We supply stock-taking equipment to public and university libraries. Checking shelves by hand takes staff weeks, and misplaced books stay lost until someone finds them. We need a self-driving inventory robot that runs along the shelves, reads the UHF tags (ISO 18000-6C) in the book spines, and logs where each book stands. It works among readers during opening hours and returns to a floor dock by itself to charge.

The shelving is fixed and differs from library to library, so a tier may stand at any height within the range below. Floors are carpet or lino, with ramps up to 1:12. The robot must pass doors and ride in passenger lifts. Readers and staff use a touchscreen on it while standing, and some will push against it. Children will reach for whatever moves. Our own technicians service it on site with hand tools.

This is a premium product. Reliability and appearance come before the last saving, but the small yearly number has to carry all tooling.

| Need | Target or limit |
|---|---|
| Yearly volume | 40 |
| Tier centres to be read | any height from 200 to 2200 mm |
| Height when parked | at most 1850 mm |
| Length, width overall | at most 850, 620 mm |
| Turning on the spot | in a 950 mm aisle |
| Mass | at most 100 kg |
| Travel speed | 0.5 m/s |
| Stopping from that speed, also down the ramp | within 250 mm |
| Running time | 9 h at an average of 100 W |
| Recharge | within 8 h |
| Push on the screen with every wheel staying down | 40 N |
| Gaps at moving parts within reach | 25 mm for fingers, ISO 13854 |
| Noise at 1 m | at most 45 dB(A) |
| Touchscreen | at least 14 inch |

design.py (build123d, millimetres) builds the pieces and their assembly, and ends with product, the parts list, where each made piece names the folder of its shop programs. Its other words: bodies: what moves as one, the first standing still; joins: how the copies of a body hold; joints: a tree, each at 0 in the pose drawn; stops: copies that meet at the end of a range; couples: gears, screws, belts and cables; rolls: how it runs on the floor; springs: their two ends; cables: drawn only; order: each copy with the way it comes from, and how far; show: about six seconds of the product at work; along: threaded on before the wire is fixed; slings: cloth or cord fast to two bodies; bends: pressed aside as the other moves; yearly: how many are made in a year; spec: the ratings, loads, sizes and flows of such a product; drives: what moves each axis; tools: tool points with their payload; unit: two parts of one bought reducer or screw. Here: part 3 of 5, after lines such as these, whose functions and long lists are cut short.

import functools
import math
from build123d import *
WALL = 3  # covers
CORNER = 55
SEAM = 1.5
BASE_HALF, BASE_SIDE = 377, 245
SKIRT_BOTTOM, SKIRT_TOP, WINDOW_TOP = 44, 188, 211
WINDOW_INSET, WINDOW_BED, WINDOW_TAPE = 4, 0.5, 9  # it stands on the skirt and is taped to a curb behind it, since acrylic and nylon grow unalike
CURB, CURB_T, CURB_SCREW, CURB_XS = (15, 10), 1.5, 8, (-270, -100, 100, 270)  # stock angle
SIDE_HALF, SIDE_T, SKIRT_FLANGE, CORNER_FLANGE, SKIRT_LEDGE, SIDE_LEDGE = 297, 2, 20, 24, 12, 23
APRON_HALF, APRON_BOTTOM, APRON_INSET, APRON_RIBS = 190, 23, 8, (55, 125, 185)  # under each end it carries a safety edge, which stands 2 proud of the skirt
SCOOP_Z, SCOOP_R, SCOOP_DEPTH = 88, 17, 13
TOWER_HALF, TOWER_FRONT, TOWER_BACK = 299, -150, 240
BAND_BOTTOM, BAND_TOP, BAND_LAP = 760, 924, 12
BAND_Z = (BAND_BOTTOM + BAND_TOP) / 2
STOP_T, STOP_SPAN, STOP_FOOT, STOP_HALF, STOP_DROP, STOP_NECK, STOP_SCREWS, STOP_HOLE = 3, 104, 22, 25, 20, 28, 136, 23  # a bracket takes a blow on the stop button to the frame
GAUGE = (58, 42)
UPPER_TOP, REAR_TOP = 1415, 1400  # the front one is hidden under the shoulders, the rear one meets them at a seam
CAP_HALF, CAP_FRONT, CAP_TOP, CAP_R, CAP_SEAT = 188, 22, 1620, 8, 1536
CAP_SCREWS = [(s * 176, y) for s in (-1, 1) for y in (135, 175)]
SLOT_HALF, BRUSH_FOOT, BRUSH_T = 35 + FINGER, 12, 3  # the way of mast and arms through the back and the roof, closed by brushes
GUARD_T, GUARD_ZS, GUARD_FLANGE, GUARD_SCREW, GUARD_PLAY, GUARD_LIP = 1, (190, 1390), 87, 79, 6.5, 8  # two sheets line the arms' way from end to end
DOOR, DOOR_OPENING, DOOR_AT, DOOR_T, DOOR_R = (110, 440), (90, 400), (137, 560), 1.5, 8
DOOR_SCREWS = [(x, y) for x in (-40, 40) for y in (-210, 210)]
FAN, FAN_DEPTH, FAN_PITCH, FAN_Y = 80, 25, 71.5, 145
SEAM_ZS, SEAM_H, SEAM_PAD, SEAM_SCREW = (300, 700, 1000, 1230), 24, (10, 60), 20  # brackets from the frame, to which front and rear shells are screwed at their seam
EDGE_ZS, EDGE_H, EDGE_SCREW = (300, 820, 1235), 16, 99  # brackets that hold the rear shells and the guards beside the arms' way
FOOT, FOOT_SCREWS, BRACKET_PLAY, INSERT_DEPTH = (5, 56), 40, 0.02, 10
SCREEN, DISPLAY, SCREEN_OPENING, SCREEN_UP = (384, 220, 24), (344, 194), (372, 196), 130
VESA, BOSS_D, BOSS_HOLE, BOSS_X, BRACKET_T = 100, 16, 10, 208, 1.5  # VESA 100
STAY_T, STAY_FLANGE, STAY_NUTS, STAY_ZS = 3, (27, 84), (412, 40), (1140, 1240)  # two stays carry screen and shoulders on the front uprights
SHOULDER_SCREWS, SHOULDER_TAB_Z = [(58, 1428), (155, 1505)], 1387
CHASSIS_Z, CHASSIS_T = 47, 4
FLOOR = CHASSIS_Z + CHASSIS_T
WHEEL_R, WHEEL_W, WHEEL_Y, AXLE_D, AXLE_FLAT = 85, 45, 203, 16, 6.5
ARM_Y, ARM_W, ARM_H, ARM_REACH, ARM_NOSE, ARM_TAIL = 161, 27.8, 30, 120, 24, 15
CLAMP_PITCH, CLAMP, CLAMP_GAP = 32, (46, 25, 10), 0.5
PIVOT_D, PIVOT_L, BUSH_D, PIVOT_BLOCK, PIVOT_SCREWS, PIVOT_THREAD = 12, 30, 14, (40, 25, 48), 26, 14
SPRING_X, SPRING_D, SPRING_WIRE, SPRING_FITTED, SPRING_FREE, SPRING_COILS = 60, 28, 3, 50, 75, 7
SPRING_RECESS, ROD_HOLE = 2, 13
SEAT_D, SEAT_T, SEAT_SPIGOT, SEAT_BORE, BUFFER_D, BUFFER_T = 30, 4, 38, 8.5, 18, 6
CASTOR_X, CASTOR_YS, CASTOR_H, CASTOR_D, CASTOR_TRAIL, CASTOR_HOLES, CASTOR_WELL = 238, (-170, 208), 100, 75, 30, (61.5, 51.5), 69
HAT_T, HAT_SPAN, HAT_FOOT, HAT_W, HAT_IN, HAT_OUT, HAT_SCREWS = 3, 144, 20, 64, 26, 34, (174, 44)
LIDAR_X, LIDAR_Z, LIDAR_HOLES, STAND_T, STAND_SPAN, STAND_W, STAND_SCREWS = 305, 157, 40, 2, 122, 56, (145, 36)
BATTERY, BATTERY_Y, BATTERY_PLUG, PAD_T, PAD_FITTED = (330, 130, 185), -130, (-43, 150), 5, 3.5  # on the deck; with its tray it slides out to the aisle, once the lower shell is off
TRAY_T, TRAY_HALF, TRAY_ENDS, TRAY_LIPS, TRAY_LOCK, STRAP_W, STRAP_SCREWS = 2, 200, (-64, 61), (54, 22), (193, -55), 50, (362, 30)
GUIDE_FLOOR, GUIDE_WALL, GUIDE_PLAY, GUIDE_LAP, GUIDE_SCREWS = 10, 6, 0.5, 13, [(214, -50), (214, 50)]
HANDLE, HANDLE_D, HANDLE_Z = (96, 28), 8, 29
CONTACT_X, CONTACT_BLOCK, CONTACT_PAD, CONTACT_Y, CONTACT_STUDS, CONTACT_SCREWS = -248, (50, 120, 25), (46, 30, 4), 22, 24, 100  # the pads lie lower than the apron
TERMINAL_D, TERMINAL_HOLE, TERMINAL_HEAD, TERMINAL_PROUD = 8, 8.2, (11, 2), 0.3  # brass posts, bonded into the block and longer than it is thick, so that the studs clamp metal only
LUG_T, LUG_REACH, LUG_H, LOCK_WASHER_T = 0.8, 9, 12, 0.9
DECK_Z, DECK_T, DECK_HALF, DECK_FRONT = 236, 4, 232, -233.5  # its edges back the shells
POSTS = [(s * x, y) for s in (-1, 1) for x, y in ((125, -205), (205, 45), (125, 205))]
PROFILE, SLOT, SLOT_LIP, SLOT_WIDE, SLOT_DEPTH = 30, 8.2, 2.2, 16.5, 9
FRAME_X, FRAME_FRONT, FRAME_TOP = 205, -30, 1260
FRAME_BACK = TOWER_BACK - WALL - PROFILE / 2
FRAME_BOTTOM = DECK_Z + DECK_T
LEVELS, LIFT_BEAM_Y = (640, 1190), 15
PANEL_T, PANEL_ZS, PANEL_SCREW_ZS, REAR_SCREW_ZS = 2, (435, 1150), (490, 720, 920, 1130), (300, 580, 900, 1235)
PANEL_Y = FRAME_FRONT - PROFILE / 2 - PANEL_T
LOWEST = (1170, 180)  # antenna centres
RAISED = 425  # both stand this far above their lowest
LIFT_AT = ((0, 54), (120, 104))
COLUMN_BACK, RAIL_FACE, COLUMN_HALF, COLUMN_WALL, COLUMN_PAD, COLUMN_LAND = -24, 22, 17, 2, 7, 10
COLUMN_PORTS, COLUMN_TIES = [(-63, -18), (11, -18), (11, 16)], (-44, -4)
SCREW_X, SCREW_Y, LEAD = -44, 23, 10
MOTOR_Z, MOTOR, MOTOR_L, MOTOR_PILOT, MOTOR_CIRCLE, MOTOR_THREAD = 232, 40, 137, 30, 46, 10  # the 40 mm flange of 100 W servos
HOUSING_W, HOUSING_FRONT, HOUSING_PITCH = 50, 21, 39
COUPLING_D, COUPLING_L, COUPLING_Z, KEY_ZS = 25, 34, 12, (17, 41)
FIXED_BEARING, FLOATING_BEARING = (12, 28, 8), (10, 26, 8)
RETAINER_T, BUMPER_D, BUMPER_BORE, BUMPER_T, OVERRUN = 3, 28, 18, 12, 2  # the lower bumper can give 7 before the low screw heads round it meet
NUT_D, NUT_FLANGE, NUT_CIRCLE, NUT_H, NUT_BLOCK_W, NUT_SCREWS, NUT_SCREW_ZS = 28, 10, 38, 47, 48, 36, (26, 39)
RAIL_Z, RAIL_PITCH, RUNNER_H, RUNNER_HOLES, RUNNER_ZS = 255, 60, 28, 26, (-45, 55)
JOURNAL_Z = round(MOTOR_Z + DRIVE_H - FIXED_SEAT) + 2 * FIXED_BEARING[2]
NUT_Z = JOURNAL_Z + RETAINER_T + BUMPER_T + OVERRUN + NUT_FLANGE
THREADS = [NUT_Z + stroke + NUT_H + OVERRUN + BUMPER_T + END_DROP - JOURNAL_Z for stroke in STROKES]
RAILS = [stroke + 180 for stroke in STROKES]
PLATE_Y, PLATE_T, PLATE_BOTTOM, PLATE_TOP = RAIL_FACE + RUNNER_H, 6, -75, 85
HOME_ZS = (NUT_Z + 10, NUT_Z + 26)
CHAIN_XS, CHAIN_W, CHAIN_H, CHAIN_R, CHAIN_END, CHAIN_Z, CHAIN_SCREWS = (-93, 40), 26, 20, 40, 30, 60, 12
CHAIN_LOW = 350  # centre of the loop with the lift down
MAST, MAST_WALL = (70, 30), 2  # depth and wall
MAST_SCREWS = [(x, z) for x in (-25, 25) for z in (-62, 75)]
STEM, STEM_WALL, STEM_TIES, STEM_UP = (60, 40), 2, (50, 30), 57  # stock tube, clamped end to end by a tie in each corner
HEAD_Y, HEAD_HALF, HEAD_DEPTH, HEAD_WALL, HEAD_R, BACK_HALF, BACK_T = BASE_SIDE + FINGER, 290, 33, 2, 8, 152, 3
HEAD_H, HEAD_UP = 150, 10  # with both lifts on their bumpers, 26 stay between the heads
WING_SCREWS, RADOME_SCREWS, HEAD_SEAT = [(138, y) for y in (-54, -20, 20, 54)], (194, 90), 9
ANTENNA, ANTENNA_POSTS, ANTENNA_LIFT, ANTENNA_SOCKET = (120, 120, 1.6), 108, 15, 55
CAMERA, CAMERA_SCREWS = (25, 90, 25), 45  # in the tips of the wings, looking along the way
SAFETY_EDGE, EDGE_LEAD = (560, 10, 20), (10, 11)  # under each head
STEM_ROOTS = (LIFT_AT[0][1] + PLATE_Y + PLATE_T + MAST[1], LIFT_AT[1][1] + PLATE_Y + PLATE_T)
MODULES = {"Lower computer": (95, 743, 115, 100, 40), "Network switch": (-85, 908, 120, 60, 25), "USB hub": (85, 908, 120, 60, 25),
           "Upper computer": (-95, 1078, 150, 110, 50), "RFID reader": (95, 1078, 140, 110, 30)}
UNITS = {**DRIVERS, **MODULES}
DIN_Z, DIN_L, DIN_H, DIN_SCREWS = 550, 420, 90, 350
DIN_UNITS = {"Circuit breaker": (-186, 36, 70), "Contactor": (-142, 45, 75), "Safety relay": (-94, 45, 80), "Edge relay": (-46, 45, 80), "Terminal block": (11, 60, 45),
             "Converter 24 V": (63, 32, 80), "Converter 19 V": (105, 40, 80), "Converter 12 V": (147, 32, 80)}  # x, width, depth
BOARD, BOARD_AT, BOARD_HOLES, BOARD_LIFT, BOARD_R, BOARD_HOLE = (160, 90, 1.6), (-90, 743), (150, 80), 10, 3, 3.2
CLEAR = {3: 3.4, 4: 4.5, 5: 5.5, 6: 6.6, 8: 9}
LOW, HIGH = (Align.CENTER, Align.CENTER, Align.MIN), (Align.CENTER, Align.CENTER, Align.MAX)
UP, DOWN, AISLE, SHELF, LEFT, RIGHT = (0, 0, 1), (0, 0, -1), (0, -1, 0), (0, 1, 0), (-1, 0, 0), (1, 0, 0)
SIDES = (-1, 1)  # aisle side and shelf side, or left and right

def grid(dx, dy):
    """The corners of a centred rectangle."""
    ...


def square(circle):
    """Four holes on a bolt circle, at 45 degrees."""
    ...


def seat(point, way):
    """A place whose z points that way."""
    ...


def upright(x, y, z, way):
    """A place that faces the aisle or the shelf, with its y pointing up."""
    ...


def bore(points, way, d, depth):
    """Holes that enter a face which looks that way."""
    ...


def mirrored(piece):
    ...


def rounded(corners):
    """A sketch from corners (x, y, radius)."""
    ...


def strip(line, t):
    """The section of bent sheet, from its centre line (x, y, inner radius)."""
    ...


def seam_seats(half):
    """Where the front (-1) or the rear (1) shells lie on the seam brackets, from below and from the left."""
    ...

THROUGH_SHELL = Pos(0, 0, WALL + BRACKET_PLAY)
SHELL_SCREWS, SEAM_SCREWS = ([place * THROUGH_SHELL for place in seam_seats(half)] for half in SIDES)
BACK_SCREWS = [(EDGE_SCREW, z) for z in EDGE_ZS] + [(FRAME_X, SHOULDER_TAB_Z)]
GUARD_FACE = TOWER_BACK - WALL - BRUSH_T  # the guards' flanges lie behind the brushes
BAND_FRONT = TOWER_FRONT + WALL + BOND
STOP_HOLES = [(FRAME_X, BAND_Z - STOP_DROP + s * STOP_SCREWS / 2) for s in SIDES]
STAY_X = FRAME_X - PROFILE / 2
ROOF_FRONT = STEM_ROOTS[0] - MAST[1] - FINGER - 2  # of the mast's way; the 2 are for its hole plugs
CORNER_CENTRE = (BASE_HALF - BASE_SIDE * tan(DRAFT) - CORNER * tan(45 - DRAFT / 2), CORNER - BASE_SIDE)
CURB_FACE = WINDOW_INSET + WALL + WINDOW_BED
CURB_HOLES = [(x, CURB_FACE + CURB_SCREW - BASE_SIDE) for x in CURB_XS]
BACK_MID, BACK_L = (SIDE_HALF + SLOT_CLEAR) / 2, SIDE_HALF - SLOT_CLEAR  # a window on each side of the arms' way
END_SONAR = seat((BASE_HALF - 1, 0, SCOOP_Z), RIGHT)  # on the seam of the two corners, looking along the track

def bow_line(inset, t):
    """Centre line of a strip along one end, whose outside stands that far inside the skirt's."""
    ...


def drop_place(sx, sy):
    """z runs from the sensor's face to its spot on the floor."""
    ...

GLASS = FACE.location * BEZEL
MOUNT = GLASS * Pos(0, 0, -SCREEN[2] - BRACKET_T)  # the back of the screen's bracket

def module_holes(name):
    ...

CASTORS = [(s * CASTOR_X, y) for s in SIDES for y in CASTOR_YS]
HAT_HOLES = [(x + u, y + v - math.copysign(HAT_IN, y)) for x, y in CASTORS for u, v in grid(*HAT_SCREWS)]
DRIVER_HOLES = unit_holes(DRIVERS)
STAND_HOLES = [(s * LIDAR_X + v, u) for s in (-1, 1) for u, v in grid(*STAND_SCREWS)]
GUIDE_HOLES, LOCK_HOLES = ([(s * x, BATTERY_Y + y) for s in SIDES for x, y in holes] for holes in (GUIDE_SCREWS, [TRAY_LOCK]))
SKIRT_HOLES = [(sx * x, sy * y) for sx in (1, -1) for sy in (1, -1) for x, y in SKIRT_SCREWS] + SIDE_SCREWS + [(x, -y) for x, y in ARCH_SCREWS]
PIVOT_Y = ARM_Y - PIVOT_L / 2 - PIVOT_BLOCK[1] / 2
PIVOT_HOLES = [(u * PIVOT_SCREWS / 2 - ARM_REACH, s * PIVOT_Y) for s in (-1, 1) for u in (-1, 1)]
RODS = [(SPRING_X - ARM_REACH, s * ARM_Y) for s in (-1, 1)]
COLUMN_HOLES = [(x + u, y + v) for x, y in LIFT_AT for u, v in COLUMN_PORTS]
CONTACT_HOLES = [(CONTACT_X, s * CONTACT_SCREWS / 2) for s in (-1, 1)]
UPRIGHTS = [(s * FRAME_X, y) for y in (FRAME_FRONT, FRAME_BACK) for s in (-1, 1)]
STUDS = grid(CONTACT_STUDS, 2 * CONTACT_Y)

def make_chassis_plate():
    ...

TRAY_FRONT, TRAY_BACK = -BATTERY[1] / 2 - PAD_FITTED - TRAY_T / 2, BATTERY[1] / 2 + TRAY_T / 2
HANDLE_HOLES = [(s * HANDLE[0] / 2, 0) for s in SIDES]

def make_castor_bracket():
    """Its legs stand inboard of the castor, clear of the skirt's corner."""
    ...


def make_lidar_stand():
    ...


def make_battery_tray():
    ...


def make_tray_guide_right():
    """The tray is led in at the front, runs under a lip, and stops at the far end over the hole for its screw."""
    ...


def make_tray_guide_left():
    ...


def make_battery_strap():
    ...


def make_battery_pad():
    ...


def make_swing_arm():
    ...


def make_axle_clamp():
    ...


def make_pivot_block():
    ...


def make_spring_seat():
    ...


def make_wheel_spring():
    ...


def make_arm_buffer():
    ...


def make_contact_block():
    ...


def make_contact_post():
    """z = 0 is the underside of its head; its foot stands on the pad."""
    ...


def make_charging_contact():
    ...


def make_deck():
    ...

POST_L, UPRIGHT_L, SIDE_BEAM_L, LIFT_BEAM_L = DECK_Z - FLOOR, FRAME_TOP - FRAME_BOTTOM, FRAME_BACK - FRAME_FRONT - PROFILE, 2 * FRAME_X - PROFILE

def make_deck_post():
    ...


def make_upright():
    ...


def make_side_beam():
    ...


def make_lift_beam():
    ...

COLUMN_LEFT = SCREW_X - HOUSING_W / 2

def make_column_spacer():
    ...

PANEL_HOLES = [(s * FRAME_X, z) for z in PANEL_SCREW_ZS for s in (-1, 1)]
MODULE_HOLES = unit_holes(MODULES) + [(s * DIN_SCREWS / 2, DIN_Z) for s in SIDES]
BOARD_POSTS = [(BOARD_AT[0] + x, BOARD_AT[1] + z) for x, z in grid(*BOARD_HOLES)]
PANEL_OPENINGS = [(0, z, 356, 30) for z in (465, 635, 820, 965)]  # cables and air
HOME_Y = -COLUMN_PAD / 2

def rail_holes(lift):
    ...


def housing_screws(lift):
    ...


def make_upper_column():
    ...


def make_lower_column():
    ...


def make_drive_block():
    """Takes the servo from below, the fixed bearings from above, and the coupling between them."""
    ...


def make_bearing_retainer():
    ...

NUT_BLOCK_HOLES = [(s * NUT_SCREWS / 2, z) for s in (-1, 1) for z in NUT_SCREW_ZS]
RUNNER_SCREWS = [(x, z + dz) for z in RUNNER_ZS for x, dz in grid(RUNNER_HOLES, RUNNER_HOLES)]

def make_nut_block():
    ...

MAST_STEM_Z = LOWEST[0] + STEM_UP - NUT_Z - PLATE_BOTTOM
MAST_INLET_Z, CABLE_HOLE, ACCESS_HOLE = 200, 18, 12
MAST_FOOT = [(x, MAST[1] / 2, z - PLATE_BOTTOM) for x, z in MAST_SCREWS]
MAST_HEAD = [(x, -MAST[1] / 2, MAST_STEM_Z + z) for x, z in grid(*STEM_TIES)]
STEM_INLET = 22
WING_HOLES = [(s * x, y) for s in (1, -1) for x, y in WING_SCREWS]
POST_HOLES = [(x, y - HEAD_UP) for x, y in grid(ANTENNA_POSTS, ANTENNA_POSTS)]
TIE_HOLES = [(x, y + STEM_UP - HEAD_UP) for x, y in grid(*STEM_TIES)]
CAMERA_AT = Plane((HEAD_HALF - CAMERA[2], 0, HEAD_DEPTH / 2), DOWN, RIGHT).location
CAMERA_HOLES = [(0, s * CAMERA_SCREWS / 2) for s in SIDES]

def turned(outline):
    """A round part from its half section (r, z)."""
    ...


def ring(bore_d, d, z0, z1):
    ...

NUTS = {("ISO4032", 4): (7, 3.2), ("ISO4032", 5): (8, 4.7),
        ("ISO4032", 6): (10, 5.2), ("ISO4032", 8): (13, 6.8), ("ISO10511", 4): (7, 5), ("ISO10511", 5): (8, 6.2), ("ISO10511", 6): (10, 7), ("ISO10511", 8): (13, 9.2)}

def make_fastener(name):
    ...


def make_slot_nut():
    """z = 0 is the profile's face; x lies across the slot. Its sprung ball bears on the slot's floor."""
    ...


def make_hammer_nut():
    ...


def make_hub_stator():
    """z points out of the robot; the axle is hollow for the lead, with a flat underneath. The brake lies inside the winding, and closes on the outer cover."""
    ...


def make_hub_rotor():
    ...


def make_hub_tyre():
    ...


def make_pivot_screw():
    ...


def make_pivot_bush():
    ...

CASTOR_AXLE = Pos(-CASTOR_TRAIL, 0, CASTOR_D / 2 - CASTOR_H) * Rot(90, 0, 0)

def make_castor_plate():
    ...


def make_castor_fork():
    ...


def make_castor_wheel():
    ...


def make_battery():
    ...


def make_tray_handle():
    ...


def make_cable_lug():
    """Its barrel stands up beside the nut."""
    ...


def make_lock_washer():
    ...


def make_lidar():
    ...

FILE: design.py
def rail_section(play):
    half = [(7.5 + play, -play), (7.5 + play, 6.75), (5.5 + play, 8.7), (5.5 + play, 10.2), (7.5 + play, 12), (7.5 + play, 15 + play)]
    return rounded([(x, y, 0) for x, y in half] + [(-x, y, 0) for x, y in half[::-1]])


def make_rail(lift):
    with BuildPart() as rail:
        extrude(rail_section(0), amount=RAILS[lift])
        bore([(0, 15, z) for z in rail_holes(lift)], SHELF, CLEAR[4], 15)
        bore([(0, 15, z) for z in rail_holes(lift)], SHELF, 7.5, 5.3)
    return rail.part


def make_rail_carriage():
    with BuildPart() as runner:
        with Locations((0, 4.3, 0)):
            Box(34, RUNNER_H - 4.3, 39.4, align=(Align.CENTER, Align.MIN, Align.CENTER))
            Box(33, RUNNER_H - 5.5, 61.4, align=(Align.CENTER, Align.MIN, Align.CENTER))  # end caps with wipers
        extrude(rail_section(0.05), amount=40, both=True, mode=Mode.SUBTRACT)
        bore([(x, RUNNER_H, z) for x, z in grid(RUNNER_HOLES, RUNNER_HOLES)], SHELF, 4, 5)
    return runner.part


def make_ball_screw(lift):
    """z = 0 is the shoulder on the fixed bearings."""
    top, fixed, free = THREADS[lift], FIXED_BEARING[0] / 2, FLOATING_BEARING[0] / 2
    groove = top + FLOATING_BEARING[2]
    return turned([(0, -43), (4.5, -43), (5, -42.5), (5, -28), (fixed, -28), (fixed, 0), (8, 0), (8, top), (free, top), (free, groove), (4.8, groove), (4.8, groove + 1.1),
                   (free, groove + 1.1), (free, groove + 2.5), (4.5, groove + 3), (0, groove + 3)])


def make_ball_nut():
    with BuildPart() as nut:
        Cylinder(24, NUT_FLANGE, align=HIGH)
        Box(48, 40, NUT_FLANGE, align=HIGH, mode=Mode.INTERSECT)
        with Locations(*square(NUT_CIRCLE), (-NUT_CIRCLE / 2, 0), (NUT_CIRCLE / 2, 0)):
            Hole(CLEAR[5] / 2)
        Cylinder(NUT_D / 2, NUT_H, align=LOW)
        Hole(8)
    return nut.part


def ball_track(bearing, play):
    r, mid = bearing[0] / 2 + 2.5 + play, bearing[2] / 2
    return [(r, mid - 2 + play), (r - 1, mid - 1.5 + play), (r - 1, mid + 1.5 - play), (r, mid + 2 - play)]


def make_inner_ring(bearing):
    r, wide = bearing[0] / 2, bearing[2]
    return turned([(r, 0), (r + 2.5, 0), *ball_track(bearing, 0), (r + 2.5, wide), (r, wide)])


def make_outer_ring(bearing):
    d, outside, wide = bearing
    return turned([(d / 2 + 2.55, 0.4), (outside / 2 - 2.5, 0.4), (outside / 2 - 2.5, 0), (outside / 2, 0), (outside / 2, wide), (outside / 2 - 2.5, wide), (outside / 2 - 2.5, wide - 0.4),
                   (d / 2 + 2.55, wide - 0.4), *ball_track(bearing, 0.05)[::-1]])


def make_lock_nut():
    with BuildPart() as nut:
        add(turned([(6, 0), (8.4, 0), (8.4, -3), (10.5, -3), (10.5, -10), (6, -10)]))
        Box(19, 19, 30, mode=Mode.INTERSECT)
    return nut.part


def make_circlip():
    with BuildPart() as clip:
        add(ring(9.6, 13.5, 0, 1))
        Box(3, 10, 3, align=(Align.CENTER, Align.MIN, Align.CENTER), mode=Mode.SUBTRACT)
    return clip.part


def make_coupling():
    r, mid = COUPLING_D / 2, COUPLING_L / 2
    with BuildPart() as coupling:
        add(turned([(4, 0), (r, 0), (r, mid - 5), (r - 0.6, mid - 5), (r - 0.6, mid + 5), (r, mid + 5), (r, COUPLING_L), (5, COUPLING_L), (5, mid), (4, mid)]))
        bore([(0, r, z - COUPLING_Z) for z in KEY_ZS], SHELF, 5.5, 4)  # clamp screws
    return coupling.part


SERVO_SOCKETS = (-103, -127)


def make_servo_case():
    """z = 0 is the flange; below it lie stator, brake and encoder."""
    with BuildPart() as case:
        for z0, z1, side in ((-90, -6, MOTOR), (-117, -90, MOTOR - 1), (-MOTOR_L, -117, MOTOR - 3)):
            with BuildSketch(Plane.XY.offset(z0)):
                RectangleRounded(side, side, 3)
                with Locations(*square(MOTOR_CIRCLE + 4)):
                    RectangleRounded(11, 11, 4, mode=Mode.SUBTRACT)
            extrude(amount=z1 - z0)
        with BuildSketch():
            RectangleRounded(MOTOR, MOTOR, 3)
            with Locations(*square(MOTOR_CIRCLE)):
                Circle(CLEAR[4] / 2, mode=Mode.SUBTRACT)
        extrude(amount=-6)
        Cylinder(MOTOR_PILOT / 2 - 0.02, 2.5, align=LOW)
        with Locations(*[(-MOTOR / 2 + 2, 0, z) for z in SERVO_SOCKETS]):
            Box(10, 16, 16, align=(Align.MAX, Align.CENTER, Align.CENTER))
        add(turned([(0, 3), (4.05, 3), (4.05, -18), (10.9, -18), (10.9, -81), (4.05, -81), (4.05, 5.8 - MOTOR_L), (0, 5.8 - MOTOR_L)]), mode=Mode.SUBTRACT)
    return case.part


def make_servo_rotor():
    return turned([(0, 25), (3.5, 25), (4, 24.5), (4, -18.2), (10.5, -18.2), (10.5, -80.8), (4, -80.8), (4, 6 - MOTOR_L), (0, 6 - MOTOR_L)])


def make_home_sensor():
    with BuildPart() as sensor:
        with Locations((0, HOME_Y - 6, HOME_ZS[0] - 6)):
            Box(8, 26, HOME_ZS[1] - HOME_ZS[0] + 12, align=(Align.MAX, Align.MIN, Align.MIN))
        bore([(0, HOME_Y, z) for z in HOME_ZS], RIGHT, CLEAR[3], 8)
    return sensor.part


CHAIN_TOP = LEVELS[1] + CHAIN_END / 2
CHAIN_BEND = CHAIN_LOW + RAISED / 2
CHAIN_MOVING = NUT_Z + RAISED + CHAIN_Z


def make_drag_chain():
    """y = 0 is the seat of the fixed end; the loop hangs between two open end brackets."""
    def run(high):
        return strip([(CHAIN_H / 2, CHAIN_TOP, 0), (CHAIN_H / 2, CHAIN_BEND - CHAIN_R, CHAIN_R - 1 - high / 2), (CHAIN_H / 2 + 2 * CHAIN_R, CHAIN_BEND - CHAIN_R, CHAIN_R - 1 - high / 2),
                      (CHAIN_H / 2 + 2 * CHAIN_R, CHAIN_MOVING, 0)], high)
    ends = ((0, CHAIN_TOP), (2 * CHAIN_R, CHAIN_MOVING))
    with BuildPart() as chain:
        extrude(Plane.YZ * run(CHAIN_H), amount=CHAIN_W / 2, both=True)
        extrude(Plane.YZ * run(CHAIN_H - 4), amount=CHAIN_W / 2 - 2, both=True, mode=Mode.SUBTRACT)
        with Locations(*[(0, y + CHAIN_H / 2, z) for y, top in ends for z in range(int(top - CHAIN_END - 20), int(CHAIN_BEND), -25)]):  # between the cross bars
            Box(CHAIN_W - 4, CHAIN_H + 2, 15, mode=Mode.SUBTRACT)
        with Locations(*[(0, y + CHAIN_H, top) for y, top in ends]):
            Box(CHAIN_W - 4, 6, CHAIN_END, align=HIGH, mode=Mode.SUBTRACT)
        bore([(s * CHAIN_SCREWS / 2, y, top - CHAIN_END / 2) for y, top in ends for s in (-1, 1)], AISLE, CLEAR[5], 2)
    return chain.part


def make_mast_plug():
    with BuildPart() as plug:
        with BuildSketch():
            RectangleRounded(*MAST, MAST_WALL + 0.5)
        extrude(amount=1.5)
        with BuildSketch():
            RectangleRounded(MAST[0] - 2 * MAST_WALL, MAST[1] - 2 * MAST_WALL, 0.5)
            Rectangle(MAST[0] - 2 * MAST_WALL - 3, MAST[1] - 2 * MAST_WALL - 3, mode=Mode.SUBTRACT)
        extrude(amount=-5)
    return plug.part


def make_hole_plug():
    """Four barbed fingers snap behind the mast's wall, whose outside is z = 0."""
    r = ACCESS_HOLE / 2
    with BuildPart() as plug:
        add(turned([(0, 1.5), (r + 0.5, 1.5), (r + 1.75, 1), (r + 1.75, 0), (r - 0.05, 0), (r - 0.05, -MAST_WALL), (r + 0.35, -MAST_WALL - 0.2), (r - 0.5, -9.5), (r - 1.1, -9.5), (r - 1.1, 0), (0, 0)]))
        with Locations((0, 0, -0.8)):
            with PolarLocations(r, 4):
                Box(r, 1.5, 10, align=HIGH, mode=Mode.SUBTRACT)
    return plug.part


def make_grommet(hole):
    """For a 2 mm wall, whose outside is z = 0."""
    r, lip = hole / 2, 1.5
    return turned([(r - 2, lip), (r + 1, lip), (r + lip, 0), (r, 0), (r, -MAST_WALL), (r + lip, -MAST_WALL), (r + 1, -MAST_WALL - lip), (r - 2, -MAST_WALL - lip)])


def make_edge_trim():
    """A U section, laid round an opening of the panel."""
    _, _, w, h = PANEL_OPENINGS[0]
    with BuildPart() as trim:
        for z, high, lap in ((0, 1, 3), (-PANEL_T, PANEL_T, 0), (-PANEL_T - 1, 1, 3)):
            with BuildSketch(Plane.XY.offset(z)):
                SlotOverall(w + 2 * lap, h + 2 * lap)
                SlotOverall(w - 2, h - 2, mode=Mode.SUBTRACT)
            extrude(amount=high)
    return trim.part


def make_antenna():
    """A ceramic patch on its ground board, with the socket on the back."""
    with BuildPart() as antenna:
        with BuildSketch():
            RectangleRounded(*ANTENNA[:2], 3)
            with Locations(*grid(ANTENNA_POSTS, ANTENNA_POSTS)):
                Circle(CLEAR[3] / 2, mode=Mode.SUBTRACT)
        extrude(amount=ANTENNA[2])
        Box(80, 80, ANTENNA[2] + 6, align=LOW)
        with Locations((0, ANTENNA_SOCKET)):
            Cylinder(3.1, 10, align=HIGH)
    return antenna.part


def make_safety_edge(length):
    """y = 0 is its adhesive foot."""
    _, high, wide = SAFETY_EDGE
    with BuildPart() as edge:
        extrude(Plane.YZ * rounded([(0, -wide / 2, 0), (0, wide / 2, 0), (-high, wide / 2, 7), (-high, -wide / 2, 7)]), amount=length / 2, both=True)
    return edge.part


def make_bumper_edge():
    """The same section, laid along the apron."""
    _, high, wide = SAFETY_EDGE
    with BuildPart() as edge:
        extrude(strip(bow_line(APRON_INSET - high, high), high), amount=wide)
        fillet([e for f in edge.faces() if f.normal_at().X > 0.9 for e in f.edges() if e.bounding_box().size.Z < 1], 7)
    return edge.part


def make_camera():
    with BuildPart() as camera:
        with BuildSketch():
            RectangleRounded(*CAMERA[:2], 5)
        extrude(amount=CAMERA[2])
        bore([(0, y, CAMERA[2]) for y in (-30, -8, 12, 30)], UP, 9, 1)
        bore([(x, y, 0) for x, y in CAMERA_HOLES], DOWN, 3, 6)
    return camera.part


SOCKET, SOCKET_UP = 8, 13  # how far the sockets stand out of a module, and over its foot


def make_module(name):
    """A cased unit with two mounting ears, ribs, and a row of keyed sockets along one edge."""
    _, _, w, h, deep = UNITS[name]
    with BuildPart() as module:
        with BuildSketch():
            RectangleRounded(w + 24, h, 3)
            with Locations(*module_holes(name)):
                Circle(CLEAR[4] / 2, mode=Mode.SUBTRACT)
        extrude(amount=2)
        Box(w, h, deep, align=LOW)
        with Locations((0, 0, deep)):
            with GridLocations(10, 1, w // 10 - 1, 1):
                Box(5, h, 6, mode=Mode.SUBTRACT)
        with Locations((0, -h / 2, SOCKET_UP)):
            with GridLocations(20, 1, w // 20, 1):
                Box(16, 2 * SOCKET, 12)
    return module.part


def make_din_rail():  # top-hat rail 35 x 7.5, EN 60715
    with BuildPart() as rail:
        extrude(Plane.YZ * strip([(-17.5, 7, 0), (-13, 7, 0), (-13, 0.5, 0), (13, 0.5, 0), (13, 7, 0), (17.5, 7, 0)], 1), amount=DIN_L / 2, both=True)
        with GridLocations(DIN_SCREWS, 1, 2, 1):
            Hole(CLEAR[4] / 2)
    return rail.part


def make_din_unit(name):
    _, w, deep = DIN_UNITS[name]
    latch = [(16, 22), (17.5, 22), (17.5, 6.5), (16.8, 6.5), (17.8, 4), (18.7, 4), (18.7, 22), (20.5, 22), (20.5, 4)]  # clips behind the rail's edge
    half = [(0, 7.5), (16, 7.5), *latch, (DIN_H / 2, 4), (DIN_H / 2, deep - 18), (23, deep - 18), (23, deep), (0, deep)]
    with BuildPart() as unit:
        extrude(Plane.YZ * rounded([(y, z, 0) for y, z in half[1:-1]] + [(-y, z, 0) for y, z in half[-2:0:-1]]), amount=w / 2, both=True)
        bore([(x, s * 34, deep - 18) for x in range(6 - w // 2, w // 2 - 4, 12) for s in (-1, 1)], UP, 6, 5)  # terminal screws
    return unit.part


def make_screen_case():
    with BuildPart() as case:
        Box(*SCREEN, align=HIGH)
        Box(DISPLAY[0] + 2.4, DISPLAY[1] + 2.4, 2, align=HIGH, mode=Mode.SUBTRACT)
        bore([(x, y, -SCREEN[2]) for x, y in grid(VESA, VESA)], DOWN, 4, 8)
    return case.part


def make_screen_glass():
    with BuildPart() as glass:
        Box(*DISPLAY, 2, align=HIGH)
    return glass.part


def make_battery_gauge():
    with BuildPart() as gauge:
        with BuildSketch():
            RectangleRounded(GAUGE[0] + 3, GAUGE[1] + 3, 2)
        extrude(amount=1.5)
        with BuildSketch():
            RectangleRounded(*GAUGE, 2)
        extrude(amount=-18)
        edge = GAUGE[0] / 2
        extrude(Plane.XZ * rounded([(-edge - 0.8, -WALL, 0), (-edge, -WALL - 6, 0), (edge, -WALL - 6, 0), (edge + 0.8, -WALL, 0)]), amount=6, both=True)  # catches
    return gauge.part


SPEAKER, SPEAKER_AT = (36, 36, 18), (208, BAND_TOP - 24)


def make_speaker():
    with BuildPart() as speaker:
        Box(*SPEAKER, align=LOW)
        Cone(15, 5, 4, align=LOW, mode=Mode.SUBTRACT)
    return speaker.part


def make_emergency_stop():
    with BuildPart() as stop:
        add(turned([(0, 30), (15, 30), (15, 18), (9, 16), (9, 11), (14.75, 11), (14.75, 0), (11, 0), (11, -18), (10, -18), (10, -44), (0, -44)]))
        fillet(stop.edges().group_by(Axis.Z)[-1], 5)
    return stop.part


def make_panel_nut():
    with BuildPart() as nut:
        with BuildSketch():
            RegularPolygon(13.5, 6, major_radius=False)
            Circle(11, mode=Mode.SUBTRACT)
        extrude(amount=5)
    return nut.part


def make_push_button():
    return turned([(0, 3), (8.5, 3), (8.5, 2), (11.5, 2), (12.5, 0), (11, 0), (11, -18), (9, -18), (9, -32), (0, -32)])


def make_fan():
    with BuildPart() as fan:
        with BuildSketch():
            RectangleRounded(FAN, FAN, 4)
            Circle(FAN / 2 - 2, mode=Mode.SUBTRACT)
            with Locations(*grid(FAN_PITCH, FAN_PITCH)):
                Circle(4.3 / 2, mode=Mode.SUBTRACT)
        extrude(amount=FAN_DEPTH)
        Cylinder(17.5, FAN_DEPTH - 2, align=LOW)
        with PolarLocations(FAN / 4, 4):
            Box(FAN / 2 - 2, 4, 3, align=LOW)  # struts
        with Locations((0, 0, 13)):
            with PolarLocations(26, 7):
                Box(20, 20, 1.2, rotation=(40, 0, 0))  # blades
    return fan.part


BRUSH_Z, BRUSH_TIP = SKIRT_TOP + 1, 0.5


def make_brush_strip():
    """The bristles part round the lower arm."""
    with BuildPart() as brush:
        with Locations((BRUSH_TIP, 0, BRUSH_Z)):
            Box(SLOT_HALF + BRUSH_FOOT - BRUSH_TIP, BRUSH_T, REAR_TOP - BRUSH_Z, align=(Align.MIN, Align.CENTER, Align.MIN))
        with Locations((0, 0, LOWEST[1] + RAISED + STEM_UP)):
            Box(STEM[0] + 1, 2 * BRUSH_T, STEM[1] + 1, mode=Mode.SUBTRACT)
    return brush.part

@functools.cache
def make_cap_brush_right():
    """It runs up inside the cap's back and on under its roof, where the bristles part round the mast."""
    y, z = TOWER_BACK - BRUSH_T / 2, CAP_TOP - WALL - BRUSH_T / 2
    with BuildPart() as brush:
        extrude(Plane.YZ.offset(BRUSH_TIP) * strip([(y, REAR_TOP + SEAM, 0), (y, z, CAP_R - WALL - BRUSH_T), (ROOF_FRONT, z, 0)], BRUSH_T), amount=SLOT_HALF + BRUSH_FOOT - BRUSH_TIP)
        with Locations((0, STEM_ROOTS[0] - MAST[1] / 2, z)):
            Box(MAST[0] + 1, MAST[1] + 4, 2 * BRUSH_T, mode=Mode.SUBTRACT)
    return brush.part


def make_cap_brush_left():
    return mirrored(make_cap_brush_right())


# ======================================================================== Where everything stands
ENDS = [Rot(0, 0, 0), Rot(0, 0, 180)]
LIFTS = [Pos(x, y, 0) for x, y in LIFT_AT]
SPINDLES = [lift * Pos(SCREW_X, SCREW_Y, 0) for lift in LIFTS]
CARRIAGES = [lift * Pos(0, 0, NUT_Z + RAISED) for lift in LIFTS]
BALL_NUTS = [spindle * Pos(0, 0, NUT_Z + RAISED) for spindle in SPINDLES]
HEADS = [upright(0, HEAD_Y, z + RAISED + HEAD_UP, SHELF) for z in LOWEST]
STEMS = [upright(0, root, z + RAISED + STEM_UP, SHELF) for root, z in zip(STEM_ROOTS, LOWEST)]
WINGS = [head * turn for head in HEADS for turn in ENDS]
CAMERAS = [wing * CAMERA_AT for wing in WINGS]
ARMS = [Pos(-ARM_REACH, s * ARM_Y, WHEEL_R) for s in SIDES]
HUBS = [upright(0, s * WHEEL_Y, WHEEL_R, (0, s, 0)) for s in SIDES]
SWIVELS = [Pos(x, y, CASTOR_H) for x, y in CASTORS]
LIDARS = [Pos(s * LIDAR_X, 0, 0) for s in SIDES]
CONTACTS = Pos(CONTACT_X, 0, CHASSIS_Z)
TRAY = Pos(0, BATTERY_Y, FRAME_BOTTOM + GUIDE_FLOOR)
TRAY_LIP = TRAY * upright(0, TRAY_FRONT - TRAY_T / 2, HANDLE_Z, AISLE)  # the outside of the front lip
SPRING_Z = WHEEL_R + ARM_H / 2 - SPRING_RECESS
SEAT_Z = SPRING_Z + SPRING_FITTED
BUFFER_ZS = (FLOOR + NUTS["ISO4032", 8][1], SEAT_Z - SEAT_SPIGOT - BUFFER_T)
PANEL = upright(0, PANEL_Y, 0, AISLE)  # the panel's front
BAND = upright(0, BAND_FRONT, BAND_Z, AISLE)
BACK = upright(0, TOWER_BACK, 0, SHELF)
DOORS = [BACK * Pos(s * DOOR_AT[0], DOOR_AT[1], 0.5) * turn for s, turn in zip(SIDES, ENDS)]  # one fan high, one low
SONARS = [Pos(x, y, 0) * Plane((0, 0, SCOOP_Z), (-v, u, 0), (u, v, 0)).location * Pos(0, 0, CORNER - SCOOP_DEPTH)
          for u, v in ((1, -1), (1, 1), (-1, -1), (-1, 1)) for x, y in [(u * CORNER_CENTRE[0], -v * CORNER_CENTRE[1])]]
END_SONARS = [turn * END_SONAR for turn in ENDS]
DROPS = [drop_place(*corner) for corner in ((1, -1), (1, 1), (-1, 1), (-1, -1))]
CHAINS = [lift * Pos(x, COLUMN_BACK, 0) for lift, x in zip(LIFTS, CHAIN_XS)]
MAST_AT = Pos(0, STEM_ROOTS[0] - MAST[1] / 2, NUT_Z + RAISED + PLATE_BOTTOM)
INLETS = [MAST_AT * seat((-MAST[0] / 2, 0, MAST_INLET_Z), LEFT), MAST_AT * seat((0, MAST[1] / 2, MAST_STEM_Z), SHELF),
          STEMS[1] * seat((0, STEM[1] / 2, STEM_INLET), SHELF)]
HOLE_PLUGS = [MAST_AT * seat(p, way) for points, way in ((MAST_FOOT, SHELF), (MAST_HEAD, AISLE)) for p in points]
SIDE_WINDOW, SIDE_CURB = upright(0, WINDOW_INSET + WALL - BASE_SIDE, SKIRT_TOP, AISLE), Pos(0, CURB_FACE - BASE_SIDE, SKIRT_TOP)
BACK_HALVES = [ENDS[1] * Pos(s * BACK_MID, 0, 0) for s in SIDES]
TERMINALS = [CONTACTS * Pos(x, y, TERMINAL_PROUD) for x, y in STUDS]
TERMINAL_TOPS = [post * Pos(0, 0, TERMINAL_HEAD[1] + LUG_T * (x > 0)) for post, (x, _) in zip(TERMINALS, STUDS)]  # the inner post of each pad has the lug
FLIP = Rot(180, 0, 0)
WORLD = [Location()]


def on(places, points, z, way=UP):
    """Fasteners through a pattern of holes, the same on each of several places."""
    return [place * seat((x, y, z), way) for place in places for x, y in points]


def across(places, points, y, way):
    return [place * seat((x, y, z), way) for place in places for x, z in points]


def slot_face(x, y, z, side):
    """A place on an upright that faces left (-1) or right (1), with its y along the slot."""
    return Plane((x, y, z), (0, side, 0), (side, 0, 0)).location


SEAM_FEET = [slot_face(s * (FRAME_X + PROFILE / 2), FRAME_FRONT, z, s) for z in SEAM_ZS for s in SIDES]
EDGE_FEET = [slot_face(s * STAY_X, FRAME_BACK, z, -s) for s in SIDES for z in EDGE_ZS]
STAY_FEET = [slot_face(s * STAY_X, FRAME_FRONT, z, -s) for s in SIDES[::-1] for z in STAY_ZS]
FOOT_PAIR = [(0, s * FOOT_SCREWS / 2) for s in SIDES]
TURNED = (Rot(0, 0, 0), Rot(0, 180, 0))
SHOULDER_LUGS = [[seat((s * STAY_X, y, z), (-s, 0, 0)) for y, z in SHOULDER_SCREWS] for s in SIDES[::-1]]  # right, left
BACK_SEATS = [[BACK * Pos(s * x, z, -WALL - BRACKET_PLAY) for x, z in BACK_SCREWS] for s in SIDES]
GUARD_SEATS = [seat((s * GUARD_SCREW, GUARD_FACE - GUARD_T, z), SHELF) for s in SIDES for z in EDGE_ZS]
REAR_HOLES = [(s * FRAME_X, z) for s in SIDES for z in REAR_SCREW_ZS]
CHAIN_PAIR = [(s * CHAIN_SCREWS / 2, 0) for s in SIDES]
SINK = PROFILE / 2 - SLOT_DEPTH
FAN_HOLES = [(x, FAN_Y + y) for x, y in grid(FAN_PITCH, FAN_PITCH)]
FIXINGS = {
    "Contact stud": ("ISO10642 M4x40", on([CONTACTS], STUDS, -CONTACT_BLOCK[2] - CONTACT_PAD[2], DOWN)),
    "Contact nut": ("ISO10511 M4", on(TERMINAL_TOPS, [(0, 0)], LOCK_WASHER_T)),
    "Contact block screw": ("ISO7380 M4x30", on(WORLD, CONTACT_HOLES, CHASSIS_Z - CONTACT_BLOCK[2], DOWN)),
    "Castor screw": ("ISO4762 M8x16", on(SWIVELS, grid(*CASTOR_HOLES), HAT_T)),
    "Castor nut": ("ISO10511 M8", on(SWIVELS, grid(*CASTOR_HOLES), -2.5, DOWN)),
    "Castor bracket screw": ("ISO4762 M6x16", on(WORLD, HAT_HOLES, CHASSIS_Z, DOWN)),
    "Castor bracket nut": ("ISO10511 M6", on(WORLD, HAT_HOLES, FLOOR + HAT_T)),
    "Pivot block screw": ("ISO4762 M6x16", on(WORLD, PIVOT_HOLES, CHASSIS_Z, DOWN)),
    "Axle clamp screw": ("ISO4762 M6x25", on(ARMS, [(ARM_REACH + s * CLAMP_PITCH / 2, 0) for s in SIDES], -AXLE_FLAT - CLAMP[2], DOWN)),
    "Spring rod": ("ROD M8x140", on(WORLD, RODS, CHASSIS_Z + 130)),
    "Rod foot nut": ("ISO10511 M8", on(WORLD, RODS, CHASSIS_Z, DOWN)),
    "Rod lock nut": ("ISO4032 M8", on(WORLD, RODS, FLOOR)),
    "Preload nut": ("ISO10511 M8", on(WORLD, RODS, SEAT_Z + SEAT_T)),
    "Strap nut": ("CLINCH M4", on([TRAY], grid(*STRAP_SCREWS), 0, DOWN)),
    "Strap screw": ("ISO4762 M4x8", on([TRAY], grid(*STRAP_SCREWS), 2 * TRAY_T)),
    "Handle screw": ("ISO7380 M4x10", on([TRAY_LIP], HANDLE_HOLES, -TRAY_T, DOWN)),
    "Deck nut": ("CLINCH M4", on(WORLD, GUIDE_HOLES + LOCK_HOLES, DECK_Z, DOWN)),
    "Guide screw": ("ISO4762 M4x12", on(WORLD, GUIDE_HOLES, FRAME_BOTTOM + DECK_T)),
    "Tray screw": ("ISO4762 M4x20", on(WORLD, LOCK_HOLES, FRAME_BOTTOM + GUIDE_FLOOR + TRAY_T)),
    "Driver screw": ("ISO4762 M4x8", on(WORLD, DRIVER_HOLES, FLOOR + 2)),
    "Lidar screw": ("ISO4762 M3x6", on(LIDARS, grid(LIDAR_HOLES, LIDAR_HOLES), LIDAR_Z - STAND_T, DOWN)),
    "Stand screw": ("ISO4762 M4x8", on(WORLD, STAND_HOLES, FLOOR + STAND_T)),
    "Post screw": ("ISO4762 M8x16", on(WORLD, POSTS, CHASSIS_Z, DOWN)),
    "Deck screw": ("ISO4762 M8x16", on(WORLD, POSTS, FRAME_BOTTOM)),
    "Upright screw": ("ISO4762 M8x16", on(WORLD, UPRIGHTS, DECK_Z, DOWN)),
    "Side beam screw": ("ISO4762 M8x35", [seat((x, y + s * SINK, z), (0, s, 0)) for x, y in UPRIGHTS for s in [1 if y > 0 else -1] for z in LEVELS]),
    "Lift beam screw": ("ISO4762 M8x35", [seat((s * (FRAME_X + SINK), LIFT_BEAM_Y, z), (s, 0, 0)) for s in SIDES for z in LEVELS]),
    "Column foot screw": ("ISO4762 M6x16", on(WORLD, COLUMN_HOLES, CHASSIS_Z, DOWN)),
    "Upper tie screw": ("ISO4762 M5x30", across(WORLD, [(LIFT_AT[0][0] + x, z) for x in COLUMN_TIES for z in LEVELS], LIFT_BEAM_Y - SINK, AISLE)),
    "Lower tie screw": ("ISO4762 M5x80", across(WORLD, [(LIFT_AT[1][0] + x, z) for x in COLUMN_TIES for z in LEVELS], LIFT_BEAM_Y - SINK, AISLE)),
    "Upper rail screw": ("ISO4762 M4x16", across(LIFTS[:1], [(0, RAIL_Z + z) for z in rail_holes(0)], RAIL_FACE + 9.7, SHELF)),
    "Lower rail screw": ("ISO4762 M4x16", across(LIFTS[1:], [(0, RAIL_Z + z) for z in rail_holes(1)], RAIL_FACE + 9.7, SHELF)),
    "Housing screw": ("ISO4762 M5x50", [p for k in (0, 1) for p in across([LIFTS[k]], housing_screws(k), SCREW_Y + HOUSING_FRONT, SHELF)]),
    "Retainer screw": ("ISO7380 M4x10", on(SPINDLES, square(MOTOR_CIRCLE), JOURNAL_Z + RETAINER_T)),
    "Servo screw": ("ISO4762 M4x14", on(SPINDLES, square(MOTOR_CIRCLE), MOTOR_Z - 6, DOWN)),
    "Ball nut screw": ("ISO7380 M5x20", on(BALL_NUTS, square(NUT_CIRCLE), -NUT_FLANGE, DOWN)),
    "Home sensor screw": ("ISO7380 M3x16", [lift * seat((COLUMN_LEFT - 8, HOME_Y, z), LEFT) for lift in LIFTS for z in HOME_ZS]),
    "Runner screw": ("ISO10642 M4x10", across(CARRIAGES, RUNNER_SCREWS, PLATE_Y + PLATE_T, SHELF)),
    "Nut block screw": ("ISO10642 M5x16", across(BALL_NUTS, NUT_BLOCK_HOLES, PLATE_Y + PLATE_T - SCREW_Y, SHELF)),
    "Mast screw": ("ISO4762 M5x8", across(CARRIAGES[:1], MAST_SCREWS, PLATE_Y + PLATE_T + MAST_WALL, SHELF)),
    "Upper arm stud": ("ROD M5x150", on(STEMS[:1], grid(*STEM_TIES), -MAST_WALL - 8, DOWN)),
    "Mast nut": ("ISO10511 M5", on(STEMS[:1], grid(*STEM_TIES), -MAST_WALL, DOWN)),
    "Lower arm stud": ("ROD M5x130", on(STEMS[1:], grid(*STEM_TIES), -PLATE_T, DOWN)),
    "Arm nut": ("ISO10511 M5", on(HEADS, TIE_HOLES, BACK_T)),
    "Chain anchor screw": ("ISO7380 M5x10", across([p * Pos(0, 0, LEVELS[1]) for p in CHAINS], CHAIN_PAIR, 2, SHELF)),
    "Chain carrier screw": ("ISO7380 M5x8", across([p * Pos(0, 0, CHAIN_MOVING - CHAIN_END / 2) for p in CHAINS], CHAIN_PAIR, 2 * CHAIN_R + 2, SHELF)),
    "Module nut": ("CLINCH M4", on([PANEL], MODULE_HOLES, -PANEL_T, DOWN)),
    "Module screw": ("ISO4762 M4x8", on([PANEL], MODULE_HOLES[:-2], 2) + on([PANEL], MODULE_HOLES[-2:], 1)),
    "Board standoff": ("STANDOFF M3x12", on([PANEL], BOARD_POSTS, -PANEL_T)),
    "Board screw": ("ISO4762 M3x8", on([PANEL], BOARD_POSTS, BOARD_LIFT + BOARD[2])),
    "Panel screw": ("ISO7380 M5x10", on([PANEL], PANEL_HOLES, 0)),
    "Stop bracket screw": ("ISO4762 M5x12", on([PANEL], STOP_HOLES, STOP_T)),
    "Skirt screw": ("ISO7380 M4x8", on(WORLD, SKIRT_HOLES[:12], SKIRT_BOTTOM, DOWN) + on(WORLD, SKIRT_HOLES[12:], CHASSIS_Z - SIDE_T, DOWN)),
    "Curb nut": ("CLINCH M4", on(ENDS, CURB_HOLES, SKIRT_TOP - SIDE_T, DOWN)),
    "Curb screw": ("ISO7380 M4x8", on(ENDS, CURB_HOLES, SKIRT_TOP + CURB_T)),
    "Bracket screw": ("ISO4762 M5x12", on(SEAM_FEET, FOOT_PAIR, FOOT[0])),
    "Slot bracket screw": ("ISO4762 M5x12", on(EDGE_FEET, FOOT_PAIR, FOOT[0])),
    "Shell insert": ("INSERT M4x8", seam_seats(-1)),
    "Seam insert": ("INSERT M4x8", seam_seats(1)),
    "Slot insert": ("INSERT M4x8", [place for seats in BACK_SEATS[::-1] for place in seats[:len(EDGE_ZS)]]),
    "Guard insert": ("INSERT M4x8", GUARD_SEATS),
    "Guard screw": ("ISO7380 M4x8", on(GUARD_SEATS, [(0, 0)], GUARD_T)),
    "Shell screw": ("ISO7380 M4x10", SHELL_SCREWS),
    "Seam screw": ("ISO7380 M4x10", [place for k in (0, 1) for place in SEAM_SCREWS[1 - k::2] + [p * THROUGH_SHELL for p in BACK_SEATS[k]]]),
    "Stay screw": ("ISO4762 M5x10", on(STAY_FEET, [(0, 0)], STAY_T)),
    "Mount nut": ("CLINCH M4", on([MOUNT], grid(*STAY_NUTS), BRACKET_T)),
    "Mount screw": ("ISO4762 M4x8", on([MOUNT], grid(*STAY_NUTS), -STAY_T, DOWN)),
    "Shoulder insert": ("INSERT M4x8", [place for lugs, back in zip(SHOULDER_LUGS, BACK_SEATS) for place in lugs + back[-1:]]),
    "Shoulder screw": ("ISO4762 M4x10", on(sum(SHOULDER_LUGS, []), [(0, 0)], STAY_T)),
    "Boss insert": ("INSERT M4x8", on([GLASS], grid(2 * BOSS_X, VESA), -SCREEN[2], DOWN)),
    "Screen screw": ("ISO4762 M4x8", on([GLASS], grid(VESA, VESA) + grid(2 * BOSS_X, VESA), -SCREEN[2] - BRACKET_T, DOWN)),
    "Cap insert": ("INSERT M4x8", on(WORLD, CAP_SCREWS, CAP_SEAT)),
    "Cap screw": ("ISO4762 M4x10", on(WORLD, CAP_SCREWS, CAP_SEAT + WALL)),
    "Rear shell screw": ("ISO7380 M5x10", on([BACK], REAR_HOLES, 0)),
    "Fan screw": ("ISO7380 M4x35", on(DOORS, FAN_HOLES, DOOR_T)),
    "Fan nut": ("ISO10511 M4", on(DOORS, FAN_HOLES, -FAN_DEPTH, DOWN)),
    "Door screw": ("ISO7380 M4x10", on(DOORS, DOOR_SCREWS, DOOR_T)),
    "Wing nut": ("CLINCH M4", on(HEADS, WING_HOLES, 0, DOWN)),
    "Radome nut": ("CLINCH M4", on(HEADS, grid(*RADOME_SCREWS), 0, DOWN)),
    "Post foot screw": ("ISO7380 M3x8", on(HEADS, POST_HOLES, 0, DOWN)),
    "Antenna screw": ("ISO7380 M3x6", on(HEADS, POST_HOLES, BACK_T + ANTENNA_LIFT + ANTENNA[2])),
    "Camera screw": ("ISO7380 M3x6", on(CAMERAS, CAMERA_HOLES, -HEAD_WALL, DOWN)),
    "Wing screw": ("ISO4762 M4x12", on(WINGS, WING_SCREWS, HEAD_SEAT)),
    "Radome screw": ("ISO4762 M4x12", on(HEADS, grid(*RADOME_SCREWS), HEAD_SEAT)),
}
SLOT_NUTS = ([PANEL * Pos(x, z, -PANEL_T) for x, z in PANEL_HOLES + STOP_HOLES] + [BACK * Pos(x, z, -WALL) for x, z in REAR_HOLES]
             + [foot * Pos(x, y) for foot in SEAM_FEET + EDGE_FEET for x, y in FOOT_PAIR] + STAY_FEET)
HAMMER_NUTS = [CHAINS[0] * upright(x, 0, LEVELS[1], SHELF) * Rot(0, 0, 90) for x, _ in CHAIN_PAIR]


def many(piece, places):
    return [place * piece for place in places]


def fixings(name):
    return many(make_fastener(FIXINGS[name][0]), FIXINGS[name][1])


def module(name):
    return (PANEL if name in MODULES else Pos(0, 0, FLOOR)) * Pos(*UNITS[name][:2]) * make_module(name)


def din_unit(name):
    return PANEL * Pos(DIN_UNITS[name][0], DIN_Z) * make_din_unit(name)


if __name__ == "__main__":
    assembly = Compound(children=[
        Pos(0, 0, CHASSIS_Z) * make_chassis_plate(),  # Chassis plate-1
        CONTACTS * make_contact_block(),  # Contact block-1
        *many(make_charging_contact(), [CONTACTS * Pos(0, s * CONTACT_Y, -CONTACT_BLOCK[2] - CONTACT_PAD[2]) for s in SIDES]),  # Charging contact
        *many(make_contact_post(), TERMINALS),  # Contact post
        *many(make_cable_lug(), [p * Pos(0, 0, TERMINAL_HEAD[1]) for p in TERMINALS[2:]]),  # Cable lug
        *many(make_lock_washer(), TERMINAL_TOPS),  # Contact washer
        *many(make_castor_bracket(), [Pos(x, y, FLOOR) * ENDS[y < 0] for x, y in CASTORS]),  # Castor bracket
        *many(make_castor_plate(), SWIVELS),  # Castor plate
        *many(make_castor_fork(), SWIVELS),  # Castor fork
        *many(make_castor_wheel(), [p * CASTOR_AXLE for p in SWIVELS]),  # Castor wheel
        *many(make_pivot_block(), [Pos(-ARM_REACH, s * PIVOT_Y, FLOOR) for s in SIDES]),  # Pivot block
        *many(make_pivot_screw(), [p * seat((0, -s * PIVOT_L / 2, 0), (0, s, 0)) for p, s in zip(ARMS, SIDES)]),  # Pivot screw
        *many(make_swing_arm(), ARMS),  # Swing arm
        *many(make_pivot_bush(), [p * seat((0, s * ARM_W / 2, 0), (0, s, 0)) for p in ARMS for s in SIDES]),  # Pivot bush
        *many(make_axle_clamp(), [p * Pos(ARM_REACH, 0, -AXLE_FLAT) for p in ARMS]),  # Axle clamp
        *many(make_hub_stator(), HUBS),  # Hub motor stator
        *many(make_hub_rotor(), HUBS),  # Hub motor rotor
        *many(make_hub_tyre(), HUBS),  # Tyre
        *many(make_wheel_spring(), [Pos(x, y, SPRING_Z) for x, y in RODS]),  # Wheel spring
        *many(make_spring_seat(), [Pos(x, y, SEAT_Z) for x, y in RODS]),  # Spring seat
        *many(make_arm_buffer(), [Pos(x, y, z) for z in BUFFER_ZS for x, y in RODS]),  # Arm buffer
        TRAY * Pos(0, 0, -GUIDE_FLOOR) * make_tray_guide_right(),  # Tray guide right-1
        TRAY * Pos(0, 0, -GUIDE_FLOOR) * make_tray_guide_left(),  # Tray guide left-1
        TRAY * make_battery_tray(),  # Battery tray-1
        TRAY_LIP * make_tray_handle(),  # Tray handle-1
        TRAY * Pos(0, 0, TRAY_T) * make_battery(),  # Battery-1
        *many(make_battery_pad(), [TRAY * Pos(0, 0, TRAY_T + BATTERY[2] + PAD_FITTED - PAD_T), TRAY_LIP * Pos(0, 0, -TRAY_T - PAD_T)]),  # Battery pad
        TRAY * Pos(0, 0, TRAY_T) * make_battery_strap(),  # Battery strap-1
        *many(make_lidar_stand(), [p * Pos(0, 0, FLOOR) * Rot(0, 0, 90) for p in LIDARS]),  # Lidar stand
        *many(make_lidar(), [p * Pos(0, 0, LIDAR_Z) for p in LIDARS]),  # Lidar
        *many(make_deck_post(), [Pos(x, y, FLOOR) for x, y in POSTS]),  # Deck post
        Pos(0, 0, DECK_Z) * make_deck(),  # Deck-1
        *many(make_upright(), [Pos(x, y, FRAME_BOTTOM) * ENDS[y > 0] for x, y in UPRIGHTS]),  # Upright
        *many(make_side_beam(), [Plane((s * FRAME_X, FRAME_FRONT + PROFILE / 2, z), (0, 0, -s), SHELF).location for s in SIDES for z in LEVELS]),  # Side beam
        *many(make_lift_beam(), [Plane((-LIFT_BEAM_L / 2, LIFT_BEAM_Y, z), DOWN, RIGHT).location for z in LEVELS]),  # Lift beam
        *many(make_column_spacer(), [LIFTS[1] * Pos(0, COLUMN_BACK, z) for z in LEVELS]),  # Column spacer
        *many(make_slot_nut(), SLOT_NUTS),  # Slot nut
        *many(make_hammer_nut(), HAMMER_NUTS),  # Hammer nut
        LIFTS[0] * Pos(0, 0, FLOOR) * make_upper_column(),  # Upper column-1
        LIFTS[1] * Pos(0, 0, FLOOR) * make_lower_column(),  # Lower column-1
        LIFTS[0] * Pos(0, RAIL_FACE, RAIL_Z) * make_rail(0),  # Upper rail-1
        LIFTS[1] * Pos(0, RAIL_FACE, RAIL_Z) * make_rail(1),  # Lower rail-1
        *many(make_rail_carriage(), [CARRIAGES[0] * Pos(0, RAIL_FACE, z) for z in RUNNER_ZS]),  # Upper rail carriage
        *many(make_rail_carriage(), [CARRIAGES[1] * Pos(0, RAIL_FACE, z) for z in RUNNER_ZS]),  # Lower rail carriage
        SPINDLES[0] * Pos(0, 0, JOURNAL_Z) * make_ball_screw(0),  # Upper ball screw-1
        SPINDLES[1] * Pos(0, 0, JOURNAL_Z) * make_ball_screw(1),  # Lower ball screw-1
        BALL_NUTS[0] * make_ball_nut(),  # Upper ball nut-1
        BALL_NUTS[1] * make_ball_nut(),  # Lower ball nut-1
        *many(make_nut_block(), BALL_NUTS),  # Nut block
        *many(make_drive_block(), [p * Pos(0, 0, MOTOR_Z) for p in SPINDLES]),  # Drive block
        *many(make_inner_ring(FIXED_BEARING), [p * Pos(0, 0, JOURNAL_Z - k * FIXED_BEARING[2]) for p in SPINDLES for k in (1, 2)]),  # Fixed bearing inner ring
        *many(make_outer_ring(FIXED_BEARING), [p * Pos(0, 0, JOURNAL_Z - k * FIXED_BEARING[2]) for p in SPINDLES for k in (1, 2)]),  # Fixed bearing outer ring
        *many(make_lock_nut(), [p * Pos(0, 0, JOURNAL_Z - 2 * FIXED_BEARING[2]) for p in SPINDLES]),  # Bearing lock nut
        *many(make_bearing_retainer(), [p * Pos(0, 0, JOURNAL_Z) for p in SPINDLES]),  # Bearing retainer
